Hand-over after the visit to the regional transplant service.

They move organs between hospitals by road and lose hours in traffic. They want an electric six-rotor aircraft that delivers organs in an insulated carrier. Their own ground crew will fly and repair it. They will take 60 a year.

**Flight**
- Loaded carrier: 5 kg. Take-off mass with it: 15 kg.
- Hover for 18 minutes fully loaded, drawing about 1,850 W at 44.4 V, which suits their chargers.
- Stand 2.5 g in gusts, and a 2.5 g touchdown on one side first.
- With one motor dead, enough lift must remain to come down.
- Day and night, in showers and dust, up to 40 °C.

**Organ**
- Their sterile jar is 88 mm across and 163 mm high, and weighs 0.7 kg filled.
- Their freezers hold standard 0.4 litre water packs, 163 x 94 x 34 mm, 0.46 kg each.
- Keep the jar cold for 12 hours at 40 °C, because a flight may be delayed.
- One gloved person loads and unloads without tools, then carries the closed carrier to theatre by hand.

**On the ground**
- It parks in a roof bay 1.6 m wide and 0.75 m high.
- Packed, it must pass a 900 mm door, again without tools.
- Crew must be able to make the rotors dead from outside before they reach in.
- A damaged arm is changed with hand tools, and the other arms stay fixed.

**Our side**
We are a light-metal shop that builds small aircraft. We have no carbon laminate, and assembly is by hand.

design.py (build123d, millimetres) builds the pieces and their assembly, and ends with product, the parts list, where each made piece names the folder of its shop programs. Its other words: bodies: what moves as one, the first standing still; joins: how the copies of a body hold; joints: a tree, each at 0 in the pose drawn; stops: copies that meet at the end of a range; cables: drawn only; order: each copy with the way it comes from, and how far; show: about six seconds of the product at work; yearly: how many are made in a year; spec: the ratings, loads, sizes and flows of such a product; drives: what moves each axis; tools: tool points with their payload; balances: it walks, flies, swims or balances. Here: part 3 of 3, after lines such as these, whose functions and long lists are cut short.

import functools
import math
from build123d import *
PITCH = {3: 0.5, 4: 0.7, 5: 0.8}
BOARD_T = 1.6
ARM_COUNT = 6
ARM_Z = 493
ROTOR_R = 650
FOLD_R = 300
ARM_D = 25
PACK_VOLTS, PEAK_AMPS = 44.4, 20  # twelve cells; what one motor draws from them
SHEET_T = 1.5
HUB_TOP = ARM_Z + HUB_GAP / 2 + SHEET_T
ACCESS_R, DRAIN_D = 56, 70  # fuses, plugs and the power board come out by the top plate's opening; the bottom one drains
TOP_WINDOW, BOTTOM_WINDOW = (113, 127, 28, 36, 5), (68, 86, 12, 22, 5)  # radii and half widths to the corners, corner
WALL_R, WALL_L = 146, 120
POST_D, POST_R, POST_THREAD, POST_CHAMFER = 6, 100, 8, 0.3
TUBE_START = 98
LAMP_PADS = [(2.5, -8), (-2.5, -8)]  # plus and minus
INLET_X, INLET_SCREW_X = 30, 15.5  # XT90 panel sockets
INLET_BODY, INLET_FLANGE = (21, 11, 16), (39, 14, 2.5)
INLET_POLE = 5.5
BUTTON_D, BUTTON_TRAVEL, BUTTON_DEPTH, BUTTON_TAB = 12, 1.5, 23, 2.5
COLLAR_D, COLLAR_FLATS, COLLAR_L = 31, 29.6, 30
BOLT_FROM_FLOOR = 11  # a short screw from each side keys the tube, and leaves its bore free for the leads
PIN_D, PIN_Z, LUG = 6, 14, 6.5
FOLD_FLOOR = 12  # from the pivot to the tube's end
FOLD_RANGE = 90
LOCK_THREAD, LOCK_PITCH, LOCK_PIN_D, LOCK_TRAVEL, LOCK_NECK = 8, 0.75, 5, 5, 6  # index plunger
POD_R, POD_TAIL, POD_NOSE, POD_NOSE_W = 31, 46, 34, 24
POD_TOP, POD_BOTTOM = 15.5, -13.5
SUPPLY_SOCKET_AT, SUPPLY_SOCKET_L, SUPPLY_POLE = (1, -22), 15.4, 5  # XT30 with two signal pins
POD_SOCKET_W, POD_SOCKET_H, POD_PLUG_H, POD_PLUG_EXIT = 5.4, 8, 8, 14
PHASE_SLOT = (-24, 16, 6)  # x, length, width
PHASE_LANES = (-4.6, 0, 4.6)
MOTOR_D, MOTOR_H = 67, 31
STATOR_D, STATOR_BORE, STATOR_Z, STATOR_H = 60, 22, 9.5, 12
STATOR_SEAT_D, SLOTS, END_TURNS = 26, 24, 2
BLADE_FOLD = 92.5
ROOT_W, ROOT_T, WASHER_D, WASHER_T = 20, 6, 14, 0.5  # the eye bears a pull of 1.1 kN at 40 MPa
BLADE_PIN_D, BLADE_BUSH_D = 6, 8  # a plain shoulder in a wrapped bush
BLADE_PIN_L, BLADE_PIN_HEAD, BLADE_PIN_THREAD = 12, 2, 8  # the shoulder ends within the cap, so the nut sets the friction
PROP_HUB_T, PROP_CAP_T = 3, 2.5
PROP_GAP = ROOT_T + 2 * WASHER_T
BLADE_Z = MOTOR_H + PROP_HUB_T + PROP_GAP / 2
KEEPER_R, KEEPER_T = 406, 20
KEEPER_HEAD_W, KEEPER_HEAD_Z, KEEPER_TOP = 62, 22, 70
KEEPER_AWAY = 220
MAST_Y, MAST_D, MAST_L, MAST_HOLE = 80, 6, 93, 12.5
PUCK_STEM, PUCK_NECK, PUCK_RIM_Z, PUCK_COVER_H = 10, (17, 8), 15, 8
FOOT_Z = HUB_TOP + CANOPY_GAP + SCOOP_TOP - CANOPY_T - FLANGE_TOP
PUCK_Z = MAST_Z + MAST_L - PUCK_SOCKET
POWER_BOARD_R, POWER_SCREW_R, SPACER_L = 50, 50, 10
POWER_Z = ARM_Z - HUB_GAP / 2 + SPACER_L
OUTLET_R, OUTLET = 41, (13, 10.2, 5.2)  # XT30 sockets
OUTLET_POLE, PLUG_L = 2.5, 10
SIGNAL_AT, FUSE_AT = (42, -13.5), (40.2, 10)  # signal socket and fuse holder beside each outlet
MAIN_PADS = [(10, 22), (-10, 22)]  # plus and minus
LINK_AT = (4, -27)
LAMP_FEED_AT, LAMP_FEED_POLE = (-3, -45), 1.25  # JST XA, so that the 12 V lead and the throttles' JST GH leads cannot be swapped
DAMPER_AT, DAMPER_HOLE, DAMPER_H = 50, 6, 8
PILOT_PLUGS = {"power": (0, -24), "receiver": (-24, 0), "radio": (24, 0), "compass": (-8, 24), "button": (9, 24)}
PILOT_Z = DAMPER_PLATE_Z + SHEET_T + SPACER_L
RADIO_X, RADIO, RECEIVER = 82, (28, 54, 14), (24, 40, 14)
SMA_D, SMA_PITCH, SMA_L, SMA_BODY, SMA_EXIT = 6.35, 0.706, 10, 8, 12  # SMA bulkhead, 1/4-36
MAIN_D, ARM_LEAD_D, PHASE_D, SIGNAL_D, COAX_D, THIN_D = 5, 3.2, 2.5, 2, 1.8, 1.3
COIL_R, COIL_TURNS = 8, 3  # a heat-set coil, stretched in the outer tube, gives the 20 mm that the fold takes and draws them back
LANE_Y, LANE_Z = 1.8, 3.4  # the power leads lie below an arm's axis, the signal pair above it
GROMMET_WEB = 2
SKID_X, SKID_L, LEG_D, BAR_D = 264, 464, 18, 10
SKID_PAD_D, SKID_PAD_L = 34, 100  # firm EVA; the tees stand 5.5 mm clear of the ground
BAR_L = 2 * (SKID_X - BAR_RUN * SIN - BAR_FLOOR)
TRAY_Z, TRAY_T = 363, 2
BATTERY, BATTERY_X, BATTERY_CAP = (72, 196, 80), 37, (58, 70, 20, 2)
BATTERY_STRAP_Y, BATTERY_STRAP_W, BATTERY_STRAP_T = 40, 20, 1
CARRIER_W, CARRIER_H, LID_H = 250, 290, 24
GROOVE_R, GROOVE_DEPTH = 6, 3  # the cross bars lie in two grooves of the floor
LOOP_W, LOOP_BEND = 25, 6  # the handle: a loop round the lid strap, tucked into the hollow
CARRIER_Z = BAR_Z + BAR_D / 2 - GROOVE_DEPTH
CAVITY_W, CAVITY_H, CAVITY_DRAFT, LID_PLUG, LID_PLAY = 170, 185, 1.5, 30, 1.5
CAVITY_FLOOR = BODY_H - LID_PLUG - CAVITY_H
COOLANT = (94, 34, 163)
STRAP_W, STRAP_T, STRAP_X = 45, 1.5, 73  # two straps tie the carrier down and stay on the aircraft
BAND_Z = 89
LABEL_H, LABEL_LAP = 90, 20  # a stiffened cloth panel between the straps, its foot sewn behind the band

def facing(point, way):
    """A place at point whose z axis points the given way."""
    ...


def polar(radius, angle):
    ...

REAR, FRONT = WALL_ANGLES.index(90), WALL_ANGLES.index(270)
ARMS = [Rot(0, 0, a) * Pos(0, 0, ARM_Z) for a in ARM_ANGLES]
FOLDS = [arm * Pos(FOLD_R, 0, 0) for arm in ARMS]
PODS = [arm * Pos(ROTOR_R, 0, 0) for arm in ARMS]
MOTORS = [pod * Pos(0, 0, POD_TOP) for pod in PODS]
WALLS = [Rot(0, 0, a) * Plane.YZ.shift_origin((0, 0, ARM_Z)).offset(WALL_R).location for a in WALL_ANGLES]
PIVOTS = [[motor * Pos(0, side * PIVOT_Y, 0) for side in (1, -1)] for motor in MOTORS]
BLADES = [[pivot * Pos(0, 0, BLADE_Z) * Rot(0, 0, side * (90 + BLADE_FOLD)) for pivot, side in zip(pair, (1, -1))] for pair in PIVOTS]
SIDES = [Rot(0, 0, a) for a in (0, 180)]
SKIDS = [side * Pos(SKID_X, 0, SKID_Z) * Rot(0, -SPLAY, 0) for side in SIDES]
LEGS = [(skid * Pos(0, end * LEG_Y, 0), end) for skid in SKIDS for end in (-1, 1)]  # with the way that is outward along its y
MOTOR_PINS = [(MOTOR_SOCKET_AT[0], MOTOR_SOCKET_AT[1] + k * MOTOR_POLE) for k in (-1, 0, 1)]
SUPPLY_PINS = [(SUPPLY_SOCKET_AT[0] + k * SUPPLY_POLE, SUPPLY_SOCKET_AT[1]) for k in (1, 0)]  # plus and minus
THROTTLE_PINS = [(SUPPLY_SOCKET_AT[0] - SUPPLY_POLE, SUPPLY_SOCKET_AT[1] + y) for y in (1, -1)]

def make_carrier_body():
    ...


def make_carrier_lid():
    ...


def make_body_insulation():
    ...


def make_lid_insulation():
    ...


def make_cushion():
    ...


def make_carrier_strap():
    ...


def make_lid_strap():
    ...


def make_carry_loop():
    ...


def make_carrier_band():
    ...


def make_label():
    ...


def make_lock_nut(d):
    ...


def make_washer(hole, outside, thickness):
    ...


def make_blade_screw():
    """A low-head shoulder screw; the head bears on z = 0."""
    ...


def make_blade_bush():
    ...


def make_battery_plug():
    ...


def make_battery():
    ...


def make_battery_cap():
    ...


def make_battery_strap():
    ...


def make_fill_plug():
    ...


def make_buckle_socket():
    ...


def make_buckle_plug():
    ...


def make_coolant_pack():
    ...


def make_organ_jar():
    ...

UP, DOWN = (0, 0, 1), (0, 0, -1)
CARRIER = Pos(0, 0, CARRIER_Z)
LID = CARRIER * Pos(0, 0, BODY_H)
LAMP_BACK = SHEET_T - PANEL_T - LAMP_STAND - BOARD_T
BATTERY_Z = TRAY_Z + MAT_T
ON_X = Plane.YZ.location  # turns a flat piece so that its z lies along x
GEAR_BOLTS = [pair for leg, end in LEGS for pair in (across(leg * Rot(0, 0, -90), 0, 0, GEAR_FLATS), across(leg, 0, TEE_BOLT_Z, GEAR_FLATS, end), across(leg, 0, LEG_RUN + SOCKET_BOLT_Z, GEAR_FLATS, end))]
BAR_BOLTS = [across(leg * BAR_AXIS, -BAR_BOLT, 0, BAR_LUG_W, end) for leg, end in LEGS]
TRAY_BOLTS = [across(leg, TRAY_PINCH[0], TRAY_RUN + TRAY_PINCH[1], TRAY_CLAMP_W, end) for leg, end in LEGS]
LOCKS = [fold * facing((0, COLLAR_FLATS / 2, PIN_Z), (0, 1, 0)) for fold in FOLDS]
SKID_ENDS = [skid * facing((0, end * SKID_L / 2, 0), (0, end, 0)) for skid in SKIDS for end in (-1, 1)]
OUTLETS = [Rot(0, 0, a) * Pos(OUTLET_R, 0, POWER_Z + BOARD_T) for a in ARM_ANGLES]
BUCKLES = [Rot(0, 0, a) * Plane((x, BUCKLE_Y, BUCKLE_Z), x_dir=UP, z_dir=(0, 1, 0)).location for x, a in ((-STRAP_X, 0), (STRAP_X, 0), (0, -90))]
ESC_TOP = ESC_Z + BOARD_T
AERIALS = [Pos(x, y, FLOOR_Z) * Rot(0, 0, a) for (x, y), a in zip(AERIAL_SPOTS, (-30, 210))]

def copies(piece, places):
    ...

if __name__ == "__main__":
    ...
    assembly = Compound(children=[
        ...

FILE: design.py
        *copies(make_blade_bush(), [pivot * Pos(0, 0, BLADE_Z - ROOT_T / 2) for pair in PIVOTS for pivot in pair]),  # Blade bush
        *copies(make_washer(BLADE_PIN_D + 0.2, WASHER_D, WASHER_T), [pivot * Pos(0, 0, BLADE_Z + z) for pair in PIVOTS for pivot in pair for z in (-PROP_GAP / 2, ROOT_T / 2)]),  # Blade washer
        *copies(make_blade_screw(), [pivot * facing((0, 0, MOTOR_H), DOWN) for pair in PIVOTS for pivot in pair]),  # Blade screw
        *copies(make_lock_nut(5), [pivot * Pos(0, 0, BLADE_Z + PROP_GAP / 2 + PROP_CAP_T) for pair in PIVOTS for pivot in pair]),  # Blade nut

        *copies(make_battery(), [Pos(x, 0, BATTERY_Z) for x in (BATTERY_X, -BATTERY_X)]),  # Battery
        *copies(make_battery_cap(), [Pos(x, 0, BATTERY_Z + BATTERY[2] / 2 - 2) * side * Plane.XZ.offset(BATTERY[1] / 2).location for x in (BATTERY_X, -BATTERY_X) for side in SIDES]),  # Battery cap
        *copies(make_battery_strap(), [Pos(0, y, TRAY_Z - TRAY_T) for y in (-BATTERY_STRAP_Y, BATTERY_STRAP_Y)]),  # Battery strap
        *copies(make_battery_plug(), [WALLS[REAR] * Pos(x, 0, SHEET_T + INLET_FLANGE[2]) for x in (-INLET_X, INLET_X)]),  # Battery plug
        CARRIER * make_carrier_body(),  # Carrier body-1
        CARRIER * make_body_insulation(),  # Body insulation-1
        LID * make_carrier_lid(),  # Carrier lid-1
        LID * make_lid_insulation(),  # Lid insulation-1
        *copies(make_fill_plug(), [CARRIER * Pos(0, 0, STRAP_T), LID * Pos(0, 0, -LID_PLUG)]),  # Fill plug
        *copies(make_coolant_pack(), [CARRIER * Rot(0, 0, a) * Pos(0, (CAVITY_W - COOLANT[1]) / 2, CAVITY_FLOOR) for a in range(0, 360, 90)]),  # Coolant pack
        CARRIER * Pos(0, 0, CAVITY_FLOOR) * make_organ_jar(),  # Organ jar-1
        CARRIER * Pos(0, 0, CAVITY_FLOOR + COOLANT[2]) * make_cushion(),  # Cushion-1
        Pos(0, 0, BAND_Z + STRAP_W + (LABEL_H - LABEL_LAP) / 2) * Plane.XZ.offset(CARRIER_W / 2).location * make_label(),  # Label-1
        Pos(0, 0, BAND_Z) * make_carrier_band(),  # Carrier band-1
        Pos(0, STRAP_W / 2, 0) * Plane.XZ.location * make_lid_strap(),  # Lid strap-1
        Pos(-LOOP_W / 2, 0, 0) * ON_X * make_carry_loop(),  # Carry loop-1
        *copies(make_carrier_strap(), [Pos(x - STRAP_W / 2, 0, 0) * ON_X for x in (-STRAP_X, STRAP_X)]),  # Carrier strap
        *copies(make_buckle_socket(), BUCKLES),  # Buckle socket
        *copies(make_buckle_plug(), [buckle * Rot(0, 0, 180) for buckle in BUCKLES]),  # Buckle plug
    ])


# The product

def named(piece, first, count=1):
    """The names of count copies of a piece, numbered from 1, though first is counted from 0."""
    return [f"{piece}-{first + k + 1}" for k in range(count)]


def each(k, *pieces):
    """The copies that arm or leg k has; a piece is a name, or a name and how many there are to each."""
    return [copy for piece in pieces for name, count in [(piece, 1) if isinstance(piece, str) else piece] for copy in named(name, k * count, count)]


def blades(k):
    return named("Clockwise blade" if k % 2 else "Anticlockwise blade", 2 * (k // 2), 2)


def point(place, *local):
    return [round(v, 3) for v in (place * Pos(*local)).position]


def way(place, *local):
    return [round(v, 6) for v in (place * Pos(*local)).position - place.position]


def made(material, finish, **more):
    return {"material": material, "finish": finish, **more}


def bought(name, material, finish, grams, **more):
    return {"bought": name, "material": material, "finish": finish, "grams": grams, **more}


def thread(male, d, pitch, start, end):
    return [{"male": male, "d": d, "pitch": pitch, "from": [0, 0, start], "to": [0, 0, end]}]


AL, HARD_AL, BLACK, CARBON = "aluminium 6061-T6", "aluminium 7075-T6", "#1c1c1e anodised aluminium", "#26272a anodised aluminium"
MOTOR_KIT = "frameless outrunner motor 6012, 24 slots, 28 poles, 120 KV, 44.4 V 900 W, 12 A, 20 A peak"
PLUNGER = "miniature index plunger M8 x 0.75, sprung pin 5, travel 5, with rest position"
PACK = "lithium polymer battery pack 6S 22.2 V 16 Ah 15 C, with protection board, thermistor and 150 A 58 V fuse"
BUFFER = "rubber buffer 20 x 15, one tapped hole M5"
BUTTON = "safety push button for a 12 mm hole, momentary, 2 A"
BULKHEAD = "SMA bulkhead socket, right angle, with nut and coaxial lead"
BUCKLE = "side-release buckle with ladder lock for 45 mm webbing, acetal, black"

MADE = {
    **dict.fromkeys(["Skid", "Leg", "Cross bar", "Inner tube", "Outer tube", "Mast"], made(HARD_AL, CARBON)),
    **dict.fromkeys(["Bottom plate", "Top plate", "Side wall", "Rear wall", "Tray", "Damper plate", "Pod cover"], made(HARD_AL, CARBON)),
    **dict.fromkeys(["Tee", "Leg socket", "Tray clamp", "Lower clamp", "Upper clamp", "Fork", "Tongue", "Motor pod"], made(AL, BLACK)),
    **dict.fromkeys(["Hub post", "Canopy post"], made(AL, "#8c1c1c anodised aluminium")),
    **dict.fromkeys(["Motor base", "Bell", "Propeller hub", "Propeller cap", "Mast foot"], made(HARD_AL, BLACK)),
    **dict.fromkeys(["Nose panel", "Puck base", "Puck cover"], made("PA12", "black plastic")),
    **dict.fromkeys(["Anticlockwise blade", "Clockwise blade"], made("PA6-GF30", "#3c3e42 plastic")),
    **dict.fromkeys(["Motor controller", "Power board", "Flight controller", "Lamp board"], made("FR4", "green")),
    **dict.fromkeys(["Carrier body", "Carrier lid"], made("HDPE", "#4f7fd0 plastic")),
    **dict.fromkeys(["Body insulation", "Lid insulation"], made("foam", "#e8dca8 foam")),
    **dict.fromkeys(["Carrier strap", "Lid strap", "Carry loop", "Carrier band"], made("fabric", "#16191a fabric")),
    **dict.fromkeys(["Bearing sleeve", "Shaft sleeve"], made(AL, "aluminium")),
    "Headlamp lens": made("resin", "#f2f2ee plastic"),
    "Tip lens": made("PETG", "#f2f2ee plastic"),
    "Motor shaft": made("stainless steel 303", "stainless steel"),
    "Canopy": made("ASA", "white plastic"),
    "Blade keeper": made("foam", "#1c1e1e foam"),
    "Cushion": made("foam", "grey foam"),
    "Skid pad": made("foam", "#1c1e1e foam"),
    "Battery mat": made("rubber EPDM", "black rubber"),
    "Thermal pad": made("silicone", "grey rubber"),
    "Label": made("fabric", "white fabric"),
}
STANDARD = {  # every screw in a tapped hole is set with medium thread locker
    "ISO7380 M3x4": ["Collar screw"],
    "ISO7380 M3x6": ["Spacer screw", "Board screw", "Foot screw"],
    "ISO7380 M3x8": ["Tray screw", "Socket screw", "Bottom screw", "Top screw", "Post screw", "Canopy screw"],
    "ISO7380 M3x10": ["Inlet screw", "Cover screw"],
    "ISO7380 M3x16": ["Lamp screw"],
    "ISO7380 M3x22": ["Bar bolt"],
    "ISO7380 M3x30": ["Gear bolt"],
    "ISO7380 M4x8": ["Motor screw"],
    "ISO7380 M5x8": ["Buffer screw"],
    "ISO7380 M5x10": ["Shaft screw"],
    "ISO4762 M3x12": ["Pinch screw"],
    "ISO4762 M3x14": ["Propeller screw"],
    "ISO4762 M3x25": ["Tray clamp bolt", "Root screw"],
    "ISO10511 M3": ["Gear nut", "Bar nut", "Tray clamp nut", "Lamp nut", "Inlet nut"],
    "ISO7040 M5": ["Fold nut", "Blade nut"],
    "ISO7089 M5": ["Shaft washer"],
    "NYLON M3": ["Canopy washer", "Foot washer"],
    "ISO2338 3x12": ["Dowel"],
    "BEARING 688": ["Bearing outer ring", "Bearing inner ring"],
}
UNITS = {
    "Stator": bought(MOTOR_KIT, "copper on silicon steel", "copper", 135),
    "Magnet ring": bought(MOTOR_KIT, "steel and neodymium", "blackened steel", 62),
    "Fold screw": bought("shoulder screw 6 x 30, M5, ISO 7379, 12.9", "alloy steel 12.9", "blackened steel", 10.4, threads=thread(True, 5, 0.8, -2.4, -9.5)),
    "Friction washer": bought("polyurethane washer 6.2 x 12 x 1.5, 90 Shore A", "TPU", "black rubber", 0.15),
    "Blade screw": bought("low-head shoulder screw 6 x 12, M5, 12.9", "alloy steel 12.9", "zinc steel", 4.9, threads=thread(True, 5, PITCH[5], -BLADE_PIN_L, -BLADE_PIN_L - BLADE_PIN_THREAD)),
    "Blade bush": bought("wrapped composite bush 6 x 8 x 6", "mild steel strip with sintered bronze and PTFE lining", "tin-plated steel", 0.99),
    "Blade washer": bought("nylon washer 6.2 x 14 x 0.5", "pa6", "black plastic", 0.07),
    "Mast screw": bought("dog-point set screw M3 x 4, ISO 4028", "alloy steel", "blackened steel", 0.15, threads=thread(True, 3, PITCH[3], 0, -3)),
    "Stop collar": bought("clamping shaft collar 10 x 24 x 9, with its screw", "aluminium", BLACK, 9),
    "Lock body": bought(PLUNGER, "steel", "blackened steel", 5, threads=thread(True, LOCK_THREAD, LOCK_PITCH, 0, -LOCK_NECK)),
    "Lock pin": bought(PLUNGER, "stainless steel 304", "blackened steel", 5),
    "Spacer": bought("aluminium round spacer M3 x 10, threaded, outside 6", "aluminium", "aluminium", 0.6, threads=thread(False, 3, 0.5, 0, SPACER_L)),
    "Damper": bought("silicone damping ball for 6 mm holes", "silicone", "blue rubber", 1),
    "Outlet": bought("XT30 board socket, right angle, keyed, 30 A", "pa6", "yellow plastic", 1.5),
    "Arm plug": bought("XT30 cable plug, keyed, 30 A", "pa6", "yellow plastic", 1.2),
    "Motor socket": bought("MR30 board socket, upright, three poles, keyed, 30 A", "pa6", "yellow plastic", 1.5),
    "Motor plug": bought("MR30 cable plug, side entry, three poles, keyed, 30 A", "pa6", "yellow plastic", 1.5),
    "Supply socket": bought("XT30 (2+2) board socket, upright, keyed, 30 A, with two signal pins", "pa6", "black plastic", 1.5),
    "Supply plug": bought("XT30 (2+2) cable plug, side entry, keyed, 30 A, with two signal pins", "pa6", "black plastic", 1.5),
    "Battery inlet": bought("XT90 panel socket, keyed, 90 A, 120 A peak", "pa6", "yellow plastic", 10),
    "Battery plug": bought("XT90-S anti-spark cable plug, keyed, 90 A, 120 A peak", "pa6", "yellow plastic", 8),
    "Safety button": bought(BUTTON, "stainless steel 304", "stainless steel", 5, threads=thread(True, BUTTON_D, 0.75, 0, -12)),
    "Button cap": bought(BUTTON, "stainless steel 304", "stainless steel", 0.8),
    "Button nut": bought(BUTTON, "nickel brass", "nickel", 1.1, threads=thread(False, BUTTON_D, 0.75, 0, -3)),
    "Telemetry radio": bought("telemetry radio module 868 MHz with aerial socket, 5 V 1 W", "abs", "black plastic", 24),
    "Control receiver": bought("radio control receiver 2.4 GHz with aerial socket, 5 V 0.3 W", "abs", "black plastic", 13),
    "Aerial socket": bought(BULKHEAD, "brass", "gold", 6, threads=thread(True, SMA_D, SMA_PITCH, 0, -SMA_L)),
    "Aerial nut": bought(BULKHEAD, "brass", "gold", 0.4, threads=thread(False, SMA_D, SMA_PITCH, 0, -2)),
    "Telemetry aerial": bought("quarter-wave whip aerial 868 MHz, SMA", "abs", "black plastic", 7, threads=thread(False, SMA_D, SMA_PITCH, 0, 5)),
    "Control aerial": bought("quarter-wave whip aerial 2.4 GHz, SMA", "abs", "black plastic", 4, threads=thread(False, SMA_D, SMA_PITCH, 0, 5)),
    "Vent membrane": bought("self-adhesive waterproof vent membrane, ePTFE on black cloth, 82 x 12", "fabric", "black fabric", 0.1),
    "Satellite receiver": bought("GNSS receiver module with patch aerial and compass, 5 V 0.3 W", "FR4", "green", 16),
    "Battery": bought(PACK, "lithium polymer cells", "#8c8f94 plastic", 1980),
    "Battery cap": bought(PACK, "abs", "black plastic", 8),
    "Battery strap": bought("hook-and-loop battery strap 20 x 550", "fabric", "black fabric", 9),
    "Buffer": bought(BUFFER, "rubber", "black rubber", 6),
    "Buffer nut": bought(BUFFER, "zinc steel", "blackened steel", 6, threads=thread(False, 5, 0.8, 0, -7)),
    "Skid plug": bought("rubber end plug for tube dia. 18 x 1.5", "rubber", "black rubber", 2),
    "Fill plug": bought("flush rubber plug for a 16 mm hole", "rubber", "black rubber", 0.5),
    "Root bush": bought("rubber cable bush for a 23.4 mm hole", "rubber", "black rubber", 0.5),
    "Fork bush": bought("split rubber grommet for a 13 mm hole, pierced to grip three leads", "rubber", "black rubber", 0.5),
    "Tongue bush": bought("smooth nylon cable bush for a 13 mm hole", "pa6", "black plastic", 0.3),
    "Pod bush": bought("split rubber grommet for an 18 mm hole, pierced to grip three leads", "rubber", "black rubber", 0.9),
    "Phase grommet": bought("split oval rubber grommet for a 16 x 6 slot, pierced to grip three leads", "rubber", "black rubber", 0.4),
    "Buckle socket": bought(BUCKLE, "pom", "black plastic", 12),
    "Buckle plug": bought(BUCKLE, "pom", "black plastic", 10),
    "Coolant pack": bought("water coolant pack 163 x 94 x 34, filled with 0.4 litre", "HDPE", "white plastic", 460),
    "Organ jar": bought("sterile organ transport jar, filled", "PP", "white plastic", 700, prop=True),
}

bodies, stops, drives, joins = {"frame": [], "button": ["Button cap-1"]}, [], [], []
joints = [{"name": "button", "type": "slide", "on": "frame", "moves": "button", "at": point(WALLS[REAR]), "axis": way(WALLS[REAR], 0, 0, -1), "range": [0, BUTTON_TRAVEL]}]

for k, (arm, fold, pod, motor) in enumerate(zip(ARMS, FOLDS, PODS, MOTORS)):
    n = k + 1
    bodies[f"lock pin {n}"] = each(k, "Lock pin")
    bodies[f"arm {n}"] = each(k, "Tongue", "Tongue bush", "Outer tube", "Motor pod", "Pod bush", "Phase grommet", "Tip lens", "Motor controller", "Thermal pad", "Pod cover", ("Cover screw", 4), "Motor base", ("Motor screw", 4),
                              "Stator", ("Bearing outer ring", 2), "Bearing sleeve", ("Friction washer", 2), "Motor socket", "Motor plug", "Supply socket", "Supply plug")
    bodies[f"arm {n}"] += named("Pinch screw", 3 * k + 1, 2) + named("Collar screw", 6 * k + 2, 4)
    bodies[f"keeper {n}"] = each(k, "Blade keeper")
    bodies[f"rotor {n}"] = each(k, "Bell", "Magnet ring", "Motor shaft", ("Bearing inner ring", 2), "Shaft sleeve", "Shaft washer", "Shaft screw", "Propeller hub", "Propeller cap",
                                ("Propeller screw", 2), ("Blade washer", 4), ("Blade screw", 2), ("Blade nut", 2))
    freed = {f"keeper {n}": KEEPER_AWAY}
    spread = {f"blade {n}{side}": BLADE_FOLD for side in "ab"}
    joints += [
        {"name": f"lock {n}", "type": "slide", "on": "frame", "moves": f"lock pin {n}", "at": point(LOCKS[k]), "axis": way(fold, 0, 1, 0), "range": [0, LOCK_TRAVEL]},
        {"name": f"fold {n}", "type": "hinge", "on": "frame", "moves": f"arm {n}", "at": point(fold, 0, 0, -PIN_Z), "axis": way(fold, 0, 1, 0), "range": [0, FOLD_RANGE],
         "after": {f"lock {n}": LOCK_TRAVEL}, "holds_by": [f"Lock pin-{n}", f"Tongue-{n}"]},
        {"name": f"keeper {n}", "type": "slide", "on": f"arm {n}", "moves": f"keeper {n}", "at": point(arm, KEEPER_R, 0, 0), "axis": way(arm, 0, -1, 0), "range": [0, KEEPER_AWAY],
         "loose": True, "holds_by": [f"Blade keeper-{n}", f"Outer tube-{n}"]},
        {"name": f"rotor {n}", "type": "hinge", "on": f"arm {n}", "moves": f"rotor {n}", "at": point(motor), "axis": DOWN if k % 2 else UP, "after": freed | spread},
    ]
    for i, (side, blade) in enumerate(zip("ab", blades(k))):
        bodies[f"blade {n}{side}"] = [blade, f"Blade bush-{2 * k + i + 1}"]
        joins.append([f"Blade bush-{2 * k + i + 1}", blade, "press"])
        joints.append({"name": f"blade {n}{side}", "type": "hinge", "on": f"rotor {n}", "moves": f"blade {n}{side}", "at": point(BLADES[k][i]), "axis": (DOWN, UP)[i],
                       "range": [0, 2 * BLADE_FOLD], "after": freed, "holds_by": [f"Blade washer-{4 * k + 2 * i + 1}", blade]})
    stops += [{"joint": f"fold {n}", "at": angle, "between": [f"Tongue-{n}", f"Fork-{n}"]} for angle in (0, FOLD_RANGE)]
    drives.append({"joint": f"rotor {n}", "by": each(k, "Stator", "Magnet ring"), "rated": 0.9, "peak": 1.5, "speed": 4800 * 6})
    joins += [[*each(k, "Stator", "Motor base"), "glue"], [*each(k, "Magnet ring", "Bell"), "glue"], [*each(k, "Motor shaft", "Bell"), "press"], [*each(k, "Tip lens", "Motor pod"), "glue"],
              [*each(k, "Fork", "Inner tube"), "clamp"], [*each(k, "Tongue", "Outer tube"), "clamp"], [*each(k, "Motor pod", "Outer tube"), "clamp"],
              [f"Outlet-{n}", "Power board-1", "solder"], [*each(k, "Motor socket", "Motor controller"), "solder"], [*each(k, "Supply socket", "Motor controller"), "solder"],
              [*each(k, "Arm plug", "Outlet"), "press"], [*each(k, "Motor plug", "Motor socket"), "press"],  # a plug holds by its sprung contacts and pulls out by hand
              [*each(k, "Supply plug", "Supply socket"), "press"], [f"Dowel-{n}", f"Lower clamp-{2 * k + 1}", "press"],
              [*each(k, "Root bush", "Inner tube"), "press"], [*each(k, "Phase grommet", "Motor pod"), "press"],
              [*each(k, "Fork bush", "Fork"), "press"], [*each(k, "Tongue bush", "Tongue"), "press"], [*each(k, "Pod bush", "Motor pod"), "press"]]
    for m in (2 * k + 1, 2 * k + 2):
        joins += [[f"Bearing outer ring-{m}", f"Motor base-{n}", "press"], [f"Bearing inner ring-{m}", f"Motor shaft-{n}", "press"],  # light push fits, clamped endwise
                  [f"Friction washer-{m}", f"Tongue-{n}", "glue"]]
for k in range(len(LEGS)):
    joins += [[f"Skid pad-{k + 1}", f"Skid-{k // 2 + 1}", "glue"], [f"Skid plug-{k + 1}", f"Skid-{k // 2 + 1}", "press"], [*each(k, "Tray clamp", "Leg"), "clamp"],
              [f"Stop collar-{k + 1}", f"Cross bar-{k % 2 + 1}", "clamp"], [f"Side wall-{k + 1}", "Bottom plate-1", "glue"],
              [f"Damper-{k + 1}", "Top plate-1", "snap"], [f"Damper-{k + 1}", "Damper plate-1", "snap"], [f"Coolant pack-{k + 1}", "Carrier body-1", "rests"],
              ["Cushion-1", f"Coolant pack-{k + 1}", "rests"], [f"Battery cap-{k + 1}", f"Battery-{k // 2 + 1}", "glue"]]  # a pack is sold with its end caps bonded on
for k, strap in enumerate([*named("Carrier strap", 0, 2), "Lid strap-1"]):
    joins += [[strap, f"Buckle socket-{k + 1}", "sew"], [strap, f"Buckle plug-{k + 1}", "tie"]]  # threaded through the ladder lock and pulled tight
    joins += [[strap, held, "tie"] for held in ("Carrier body-1", "Carrier lid-1")]  # buckled round them
for k in range(2):
    joins += [[f"Headlamp lens-{k + 1}", "Nose panel-1", "glue"],
              [*each(k, "Battery plug", "Battery inlet"), "press"]]  # a plug holds by its sprung contacts and pulls out by hand
    joins += [[f"Carrier strap-{k + 1}", held, "tie"] for held in named("Cross bar", 0, 2)]  # buckled round them
    joins += [[f"Battery strap-{k + 1}", held, "tie"] for held in ("Tray-1", *named("Battery", 0, 2))]  # closed by hook and loop
joins += [["Telemetry radio-1", "Top plate-1", "glue"], ["Control receiver-1", "Top plate-1", "glue"],  # double-sided tape
          ["Battery mat-1", "Tray-1", "glue"], ["Puck base-1", "Mast-1", "glue"], ["Satellite receiver-1", "Puck base-1", "glue"], ["Puck cover-1", "Puck base-1", "glue"],
          ["Fill plug-1", "Carrier body-1", "press"], ["Fill plug-2", "Carrier lid-1", "press"], ["Organ jar-1", "Carrier body-1", "rests"],
          ["Label-1", "Carrier band-1", "sew"], ["Lid strap-1", "Carrier band-1", "sew"], ["Carry loop-1", "Lid strap-1", "sew"], ["Vent membrane-1", "Canopy-1", "glue"], ["Mast-1", "Mast foot-1", "glue"],
          ["Rear wall-1", "Bottom plate-1", "glue"], ["Nose panel-1", "Bottom plate-1", "glue"],
          ["Body insulation-1", "Carrier body-1", "overmould"], ["Lid insulation-1", "Carrier lid-1", "overmould"]]  # foamed inside the shell, which stands in a fixture


def put(names, direction=None, travel=40, **more):
    step = {"put": [names] if isinstance(names, str) else names, **more}
    return step | {"from": list(direction), "travel": travel} if direction else step


def group(name, steps):
    return {"group": name, "steps": steps}


def bolt_up(bolt, nut, places):
    return [put(bolt, way(places[0], 0, 0, 1)), put(nut, way(places[1], 0, 0, 1), 12)]


def skid_steps(side):
    steps = [put(f"Skid-{side + 1}")]
    for k in (2 * side, 2 * side + 1):
        out = way(SKID_ENDS[k], 0, 0, 1)
        steps += [put(f"Tee-{k + 1}", out, SKID_L / 2), *bolt_up(f"Gear bolt-{3 * k + 1}", f"Gear nut-{3 * k + 1}", GEAR_BOLTS[3 * k]),
                  put(f"Skid pad-{k + 1}", out, SKID_PAD_L + 5), put(f"Skid plug-{k + 1}", out, 15)]
    return steps


def gear_steps():
    right, left = (way(skid, 0, 0, 1) for skid in SKIDS)
    tray = [put("Tray-1"), put(named("Tray clamp", 0, 4), DOWN), put(named("Tray screw", 0, 8), UP), put("Battery mat-1", UP)]  # the screws stay slack until the clamps are pinched
    tray += [put(each(k, "Buffer", "Buffer nut"), DOWN) for k in range(4)] + [put(named("Buffer screw", 0, 4), UP)]
    steps = [*skid_steps(0), put(named("Cross bar", 0, 2), (-1, 0, 0)), *[put(named("Stop collar", k, 2), (-1, 0, 0), BAR_L) for k in (0, 2)],
             group("left skid", skid_steps(1)), put("@left skid", (-1, 0, 0)), put(named("Leg", 0, 2), right, 50),
             group("tray", tray), put("@tray", right, 150), put(named("Leg", 2, 2), left, 400), put(named("Leg socket", 0, 2), right), put(named("Leg socket", 2, 2), left)]
    for k in range(len(LEGS)):
        steps += bolt_up(*each(k, "Bar bolt", "Bar nut"), BAR_BOLTS[k]) + bolt_up(*each(k, "Tray clamp bolt", "Tray clamp nut"), TRAY_BOLTS[k])
        for m in (3 * k + 1, 3 * k + 2):
            steps += bolt_up(*each(m, "Gear bolt", "Gear nut"), GEAR_BOLTS[m])
    return steps


def arm_steps(k):
    n = k + 1
    out, inward, left, right = (way(ARMS[k], *v) for v in ((1, 0, 0), (-1, 0, 0), (0, 1, 0), (0, -1, 0)))
    rings = lambda m: each(m, "Bearing outer ring", "Bearing inner ring")
    bell = [put(f"Bell-{n}"), put(f"Motor shaft-{n}", UP), put(f"Magnet ring-{n}", DOWN)]
    motor = [put(f"Motor base-{n}"), put(rings(2 * k), DOWN), put(each(k, "Bearing sleeve", "Shaft sleeve"), DOWN), put(rings(2 * k + 1), DOWN), put(f"Stator-{n}", UP),
             group(f"bell {n}", bell), put(f"@bell {n}", UP), put(f"Shaft washer-{n}", DOWN), put(f"Shaft screw-{n}", DOWN)]
    pod = [put(f"Motor pod-{n}"), put(f"Pod bush-{n}", inward), put(f"Tip lens-{n}", out),
           group(f"motor {n}", motor), put(f"@motor {n}", UP), put(f"Phase grommet-{n}", DOWN, 4), put(each(k, ("Motor screw", 4)), DOWN)]
    washers, screws = each(k, ("Friction washer", 2)), each(k, ("Collar screw", 6))
    tongue = [put(f"Tongue-{n}"), put(f"Tongue bush-{n}", out), put(washers[0], left), put(washers[1], right)]
    controller = [put(f"Motor controller-{n}"), put(each(k, "Motor socket", "Supply socket"), UP), put(each(k, "Motor plug", "Supply plug"), UP, 10)]  # plugged as it hangs under the pod
    arm = [put(f"Fork-{n}"), put(f"Fork bush-{n}", inward), put(f"Inner tube-{n}", inward), put(f"Root bush-{n}", inward),
           group(f"tongue {n}", tongue), put(f"@tongue {n}", out), put(f"Fold screw-{n}", left, 45), put(f"Fold nut-{n}", right),
           put(each(k, "Lock body", "Lock pin"), left), put(f"Outer tube-{n}", out), group(f"pod {n}", pod), put(f"@pod {n}", out),
           put(screws[0::2], left), put(screws[1::2], right), put(each(k, ("Pinch screw", 3)), left),
           group(f"controller {n}", controller), put(f"@controller {n}", DOWN, 35), put(f"Thermal pad-{n}", DOWN), put(f"Pod cover-{n}", DOWN), put(each(k, ("Cover screw", 4)), DOWN)]
    return [group(f"arm {n}", arm), put(f"@arm {n}", UP), put(each(k, ("Upper clamp", 2)), UP), put(each(k, ("Root screw", 4)), UP), put(f"Arm plug-{n}", out, 10)]


def propeller_steps(k):
    """The two blades of a propeller are paired by weight, and it is balanced before it is fitted."""
    n = k + 1
    washers = each(k, ("Blade washer", 4))
    bushed = [[group(f"bushed {blade}", [put(blade), put(bush, UP)]), put(f"@bushed {blade}", UP)] for blade, bush in zip(blades(k), each(k, ("Blade bush", 2)))]
    steps = [put(f"Propeller hub-{n}"), put(each(k, ("Blade screw", 2)), DOWN), put(washers[0::2], UP), *[step for pair in bushed[::1 if k % 2 else -1] for step in pair],
             put(washers[1::2], UP), put(f"Propeller cap-{n}", UP), put(each(k, ("Blade nut", 2)), UP)]
    return [group(f"propeller {n}", steps), put(f"@propeller {n}", UP), put(each(k, ("Propeller screw", 2)), UP), put(f"Blade keeper-{n}", way(ARMS[k], 0, -1, 0), KEEPER_HEAD_W)]


FORWARD, AFT = (0, -1, 0), (0, 1, 0)
order = [
    *gear_steps(),
    group("hub floor", [put("Bottom plate-1"), *[step for k in range(ARM_COUNT) for step in (
        group(f"saddle {k + 1}", [put(f"Lower clamp-{2 * k + 1}"), put(f"Dowel-{k + 1}", UP)]), put(f"@saddle {k + 1}", UP), put(f"Lower clamp-{2 * k + 2}", UP))],
        put(named("Hub post", 0, 6) + named("Spacer", 0, 4) + named("Aerial socket", 0, 2), UP),
        put(named("Bottom screw", 0, 30) + named("Spacer screw", 0, 4) + named("Aerial nut", 0, 2), DOWN)]),
    put("@hub floor", UP), put(named("Socket screw", 0, 16), UP, 60),
    group("power board", [put("Power board-1"), put(named("Outlet", 0, 6), UP)]), put("@power board", UP, 60), put(named("Board screw", 0, 4), UP, 60),
    *[step for k in range(ARM_COUNT) for step in arm_steps(k)],
    put(named("Side wall", 0, 4), UP, 60),
    group("nose", [put("Nose panel-1"), put(named("Headlamp lens", 0, 2), FORWARD), put("Lamp board-1", AFT), put(named("Lamp screw", 0, 4), FORWARD), put(named("Lamp nut", 0, 4), AFT)]),
    put("@nose", UP, 60),
    group("tail", [put("Rear wall-1"), put(named("Battery inlet", 0, 2), AFT), put(["Safety button-1", "Button cap-1"], AFT), put("Button nut-1", FORWARD), put(named("Inlet screw", 0, 4), AFT), put(named("Inlet nut", 0, 4), FORWARD)]),
    put("@tail", UP, 60),
    group("deck", [put("Top plate-1"), put(named("Canopy post", 0, 4), UP), put(named("Post screw", 0, 4), DOWN), put(named("Damper", 0, 4), UP)]),
    put("@deck", UP), put(named("Top screw", 0, 30), UP, 70), put(["Telemetry radio-1", "Control receiver-1"], UP, 70), put(["Telemetry aerial-1", "Control aerial-1"], DOWN, 10),
    group("pilot", [put("Damper plate-1"), put(named("Spacer", 4, 4), UP), put(named("Spacer screw", 4, 4), DOWN), put("Flight controller-1", UP), put(named("Board screw", 4, 4), UP)]),
    put("@pilot", UP, 70),
    group("canopy", [put("Canopy-1"), put(["Vent membrane-1", "Mast foot-1"], DOWN, 60), put(named("Foot washer", 0, 3), UP), put(named("Foot screw", 0, 3), UP),
                     put("Mast-1", UP), put("Mast screw-1", AFT, 6), put("Puck base-1", UP), put("Satellite receiver-1", UP), put("Puck cover-1", UP)]),  # the lead goes down the mast bare, and then gets its plug
    put("@canopy", UP, 70), put(named("Canopy washer", 0, 4), UP), put(named("Canopy screw", 0, 4), UP),
    *[step for k in range(ARM_COUNT) for step in propeller_steps(k)],
    *[put(each(k, "Battery", ("Battery cap", 2)), path=[[0, 0, 4], [0, -260, 0]]) for k in range(2)],
    put(named("Battery strap", 0, 2), in_place="wound"), put(named("Battery plug", 0, 2), AFT),
    group("carrier", [put("Carrier body-1"), put("Body insulation-1", DOWN), put("Fill plug-1", DOWN),  # both foams are poured through the fill holes
                      put(named("Coolant pack", 0, 4) + ["Organ jar-1"], UP, 230), put("Cushion-1", UP, 70),
                      group("lid", [put("Carrier lid-1"), put("Lid insulation-1", DOWN), put("Fill plug-2", DOWN)]), put("@lid", UP),
                      put(each(2, "Buckle socket", "Buckle plug"), (1, 0, 0)), put("Lid strap-1", in_place="threaded"), put("Carry loop-1", in_place="wound"), put("Label-1", FORWARD),
                      put("Carrier band-1", in_place="wound")]),  # strap, loop, label and band are sewn first, and the carrier is stood in them
    put("@carrier", path=[[0, 0, GROOVE_DEPTH], [0, -300, 0]]),
    *[put(each(k, "Buckle socket", "Buckle plug"), AFT) for k in range(2)], put(named("Carrier strap", 0, 2), in_place="threaded"),
]

# Rails
#   44.4 V, 42 A in hover, 120 A at peak: two packs in series, each with its protection board and 150 A fuse, through the XT90 inlets and 10 AWG leads
#     to the power board. Pulling a pack's plug cuts every drive.
#   12 V, 0.5 A: regulator on the power board, with its own fuse, for the lamp board.
#   5 V, 0.5 A, twice: regulators on the power board, each with its own fuse, through the link cable to the flight controller, and on to radios and puck.
#   3.3 V, 0.3 A: regulator on the flight controller. Each motor controller makes its own 12 V for the gates and 3.3 V.
# Drives and inputs
#   Motor 1 to 6: its pod's controller, by three 16 AWG phase leads and an MR30 plug; through a 30 A blade fuse and two 14 AWG leads with an XT30 at each end.
#     At 120 KV full throttle is 4850 rpm and 19 A; on fresh packs or a stalled rotor the controller holds 20 A by its shunt, and less when its thermistor is hot.
#     The throttle comes at 3.3 V by the arm's signal pair, over the power board and the link cable, pulled low at both ends.
#     The controller answers with its speed on the same line. No brake, no encoder, no fan.
#   Pack voltage and current: divider and shunts on the power board, by the link cable to the flight controller.
#   Gyroscope, accelerometer, barometer: on the flight controller. Satellite receiver and compass: by the mast cable.
#   Control receiver and telemetry radio: a cable each to the flight controller, and a coaxial lead each to its whip under the hub.
#   Safety button: by two leads to the flight controller. A press clears a latch, and bus switches, which pass signals both ways, cut all six throttle lines; a long press has the processor
#     set the latch. In the air the processor locks the button out, and a broken lead changes nothing.
#   Headlamps: lamp board, by two leads with a JST XA plug, the only one of its series aboard. Tip lamps: on the motor controllers.
POLES = ((1, "red rubber"), (-1, "black rubber"))
AHEAD, HUB, DECK = (1, 0, 0), Pos(0, 0, ARM_Z), Pos(0, 0, HUB_TOP)
POWER_TOP, PILOT_TOP, PLUG_Z = POWER_Z + BOARD_T - ARM_Z, PILOT_Z + BOARD_T - HUB_TOP, ESC_TOP + POD_PLUG_EXIT


def run(place, *stations, body="frame"):
    """Stations of a cable, each a point and a heading in the axes of place."""
    return [[body, point(place, *at), way(place, *Vector(heading).normalized())] for at, heading in stations]


def cable(d, finish, *runs):
    return {"d": d, "finish": finish, "through": [station for stations in runs for station in stations]}


def along_arm(k, y, z):
    """A lane from the mouth of the inner tube, through the fold and round its coil, to the pod's tail."""
    start, end, steps = FOLD_R + FOLD_FLOOR + COLLAR_L, ROTOR_R - POD_TAIL - BOLT_FROM_FLOOR, 4 * COIL_TURNS
    pitch, coil = (end - start) / steps, []
    for step in range(1, steps):
        spoke = Vector(0, y, z).normalized().rotate(Axis.X, 90 * step) * COIL_R
        coil.append(((start + step * pitch, spoke.Y, spoke.Z), (pitch, -spoke.Z * math.pi / 2, spoke.Y * math.pi / 2)))
    inner = run(ARMS[k], *[((x, y, z), AHEAD) for x in (TUBE_START, FOLD_R - LUG)])
    return inner + run(ARMS[k], *[((x, y, z), AHEAD) for x in (FOLD_R + LUG, start)], *coil, *[((x, y, z), AHEAD) for x in (end, ROTOR_R - POD_TAIL + GROMMET_WEB - 1)], body=f"arm {k + 1}")


def onto_pilot(plug, outward, aside=0):
    """The last bow of a cable: over the flight controller's edge and down into a plug."""
    (x, y), (dx, dy) = PILOT_PLUGS[plug], outward
    return run(DECK * Pos(aside, 0, 0), ((x + 9 * dx, y + 9 * dy, PILOT_TOP + 13), (-dx, -dy, 0)), ((x, y, PILOT_TOP + 4), DOWN), ((x, y, PILOT_TOP), DOWN))


cables = []
for k, (arm, pod) in enumerate(zip(ARMS, PODS)):
    outer = f"arm {k + 1}"
    supply_face, phase_x = SUPPLY_SOCKET_AT[1] + POD_SOCKET_W / 2, PHASE_SLOT[0]
    for (side, colour), (x, _) in zip(POLES, SUPPLY_PINS):  # between the capacitors, and up into the plug
        plug = run(OUTLETS[k], ((OUTLET[0] + PLUG_L, side * OUTLET_POLE, OUTLET[2] / 2), AHEAD))
        inside = run(pod, ((-POD_R - 2, side * LANE_Y, -LANE_Z), AHEAD), ((-POD_R + 12, (side - 2) * LANE_Y, -LANE_Z), AHEAD), ((x, supply_face, PLUG_Z), FORWARD), body=outer)
        cables.append(cable(ARM_LEAD_D, colour, plug, along_arm(k, side * LANE_Y, -LANE_Z), inside))
    socket = run(arm, ((*SIGNAL_AT, POWER_TOP), UP), ((SIGNAL_AT[0] + 14, SIGNAL_AT[1] + 3, LANE_Z), (1, 0.3, 0)))
    inside = run(pod, ((phase_x - 2, supply_face + 10, PLUG_Z), AHEAD), ((THROTTLE_PINS[0][0] - 10, supply_face + 10, PLUG_Z), AHEAD), ((THROTTLE_PINS[0][0], supply_face, PLUG_Z), FORWARD), body=outer)
    cables.append(cable(SIGNAL_D, "white plastic", socket, along_arm(k, 0, LANE_Z), inside))
    for (x, y), lane in zip(MOTOR_PINS, PHASE_LANES):
        drop = [((phase_x, lane, z), DOWN) for z in (POD_TOP + STATOR_Z - END_TURNS, PLUG_Z + 3 * PHASE_D)]
        cables.append(cable(PHASE_D, "black rubber", run(pod, *drop, ((phase_x + 3 * PHASE_D, lane, PLUG_Z), AHEAD), ((x - POD_SOCKET_W / 2, y, PLUG_Z), AHEAD), body=outer)))

INLET_BACK = WALL_R + SHEET_T - INLET_BODY[2]
PLUG_BACK = WALL_R + SHEET_T + INLET_FLANGE[2] + INLET_BODY[2]
LINK_R = INLET_X - INLET_POLE
cables.append(cable(MAIN_D, "black rubber", run(HUB, ((LINK_R, INLET_BACK, 0), FORWARD), ((0, INLET_BACK - LINK_R, 0), (-1, 0, 0)), ((-LINK_R, INLET_BACK, 0), AFT))))
for (side, colour), (x, y), (lamp_x, lamp_y) in zip(POLES, MAIN_PADS, LAMP_PADS):
    cables.append(cable(MAIN_D, colour, run(HUB, ((side * (INLET_X + INLET_POLE), INLET_BACK, 0), FORWARD), ((side * 22, 92, 6), (-side * 0.4, -1, 0.2)),
                                            ((x, y + 20, POWER_TOP + 26), FORWARD), ((x, y, POWER_TOP + 6), DOWN), ((x, y, POWER_TOP), DOWN))))
    for pack in (1, -1):
        pole, lead_z = pack * INLET_X + side * INLET_POLE, BATTERY_Z + BATTERY[2] - 20
        bow = (ARM_Z - lead_z) / 2
        cables.append(cable(MAIN_D, colour, run(Pos(pole, 0, 0), ((0, BATTERY[1] / 2 + BATTERY_CAP[3], lead_z), AFT), ((0, PLUG_BACK, lead_z), AFT),
                                                ((0, PLUG_BACK + bow, lead_z + bow), UP), ((0, PLUG_BACK, ARM_Z), FORWARD))))
    feed_x, feed_y = LAMP_FEED_AT[0] + side * LAMP_FEED_POLE, LAMP_FEED_AT[1]
    cables.append(cable(THIN_D, colour, run(HUB, ((feed_x, feed_y, POWER_TOP), UP), ((feed_x - 1, feed_y - 11, 0), FORWARD), ((feed_x - 5, -POST_R, -4), FORWARD),
                                            ((lamp_x, -WALL_R - LAMP_BACK, lamp_y), FORWARD))))
    beside = Pos(side * THIN_D / 2, 0, 0)
    x, y = PILOT_PLUGS["button"]
    cables.append(cable(THIN_D, "black rubber", run(HUB, ((side * BUTTON_TAB, WALL_R + SHEET_T - BUTTON_DEPTH, 0), FORWARD)),
                        run(HUB * beside, ((x - 1, POST_R + 4, 8), (0.2, -1, 0.3)), ((x, ACCESS_R + 8, 15), (0, -1, 0.2))),
                        run(DECK * beside, ((x, y + 20, DAMPER_H), UP), ((x, y + 9, PILOT_TOP + 13), FORWARD), ((x, y, PILOT_TOP), DOWN))))
for x, d, colour in ((-6, SIGNAL_D, "red rubber"), (-3.5, SIGNAL_D, "black rubber"), (2, PHASE_D, "grey plastic")):  # the link: 5 V, ground, signals
    rise = [((x, PILOT_PLUGS["power"][1] - 18, z), UP) for z in (0, PILOT_TOP + 4)]
    cables.append(cable(d, colour, run(HUB, ((LINK_AT[0] + x, LINK_AT[1], POWER_TOP), UP)), run(DECK, *rise), onto_pilot("power", (0, -1), x)))
cables += [
    cable(SIGNAL_D, "black rubber", run(DECK, ((RADIO_X - RADIO[0] / 2, 0, RADIO[2] / 2), (-1, 0, 0))), onto_pilot("radio", (1, 0))),
    cable(SIGNAL_D, "black rubber", run(DECK, ((RECEIVER[0] / 2 - RADIO_X, 0, RECEIVER[2] / 2), AHEAD)), onto_pilot("receiver", (-1, 0))),
    cable(SIGNAL_D, "black rubber", run(Pos(0, MAST_Y, 0), ((0, 0, PUCK_Z + PUCK_RIM_Z), DOWN), ((0, 0, FOOT_Z - 2), DOWN)),
          run(DECK * Pos(0, MAST_Y, 22), ((-11, 0, 0), (-1, 0, 0)), ((-55, 0, 0), (-1, 0, 0)), ((-67, -12, 0), FORWARD), ((-55, -24, 0), AHEAD), ((-22, -24, 0), AHEAD)),
          onto_pilot("compass", (0, 1))),  # its loop lets the canopy be lifted and the plug pulled
]
for side, size, aerial in zip((1, -1), (RADIO, RECEIVER), AERIALS):  # down through a window of the top plate, and under a rear arm between its clamps
    window = polar(TOP_WINDOW[1] - 7, 38)
    cables.append(cable(COAX_D, "black rubber", run(DECK, ((side * RADIO_X, size[1] / 2, size[2] / 2), AFT), ((side * window[0], window[1], -SHEET_T), (0, 0.5, -1))),
                        run(aerial, *[((x, 0, SMA_BODY / 2), (-1, 0, 0)) for x in (SMA_EXIT + ARM_D, SMA_EXIT)])))


def on_all_arms(joint, value, sides=("",)):
    return {f"{joint} {k + 1}{side}": value for k in range(ARM_COUNT) for side in sides}


product = {
    "name": "Organ delivery hexacopter",
    "yearly": 60,
    "pieces": {**{name: {"folder": name.lower().replace(" ", "_"), **entry} for name, entry in MADE.items()},
               **{name: {"bought": size} for size, names in STANDARD.items() for name in names}, **UNITS},
    "bodies": bodies,
    "joins": joins,
    "joints": joints,
    "stops": stops,
    "drives": drives,
    "balances": True,
    "tools": [{"on": "Cross bar-1", "at": [0, 0, CARRIER_Z], "payload_kg": 5}],
    "cables": cables,
    "order": order,
    "show": [
        {"move": on_all_arms("lock", LOCK_TRAVEL), "seconds": 0.2},
        {"move": on_all_arms("fold", 60), "seconds": 0.7},
        {"move": on_all_arms("fold", 0), "seconds": 0.7},
        {"move": on_all_arms("lock", 0), "seconds": 0.2},
        {"move": on_all_arms("keeper", KEEPER_AWAY), "seconds": 0.5},
        {"move": on_all_arms("blade", BLADE_FOLD, "ab"), "seconds": 1},
        {"move": {"button": BUTTON_TRAVEL}, "seconds": 0.2},
        {"light": True, "move": {"button": 0}, "seconds": 0.2},
        {"move": on_all_arms("rotor", 1800), "seconds": 3, "steady": True},
    ],
    "spec": {
        "grams": 15000,
        "size": [1380, None, 663], "volts": PACK_VOLTS, "watts": 1850, "run_hours": 0.3,
        "loads": [{"on": "Motor pod-1", "newtons": 70, "way": UP, "at": point(MOTORS[0])}],  # a rotor's share of 2.5 g
    },
}
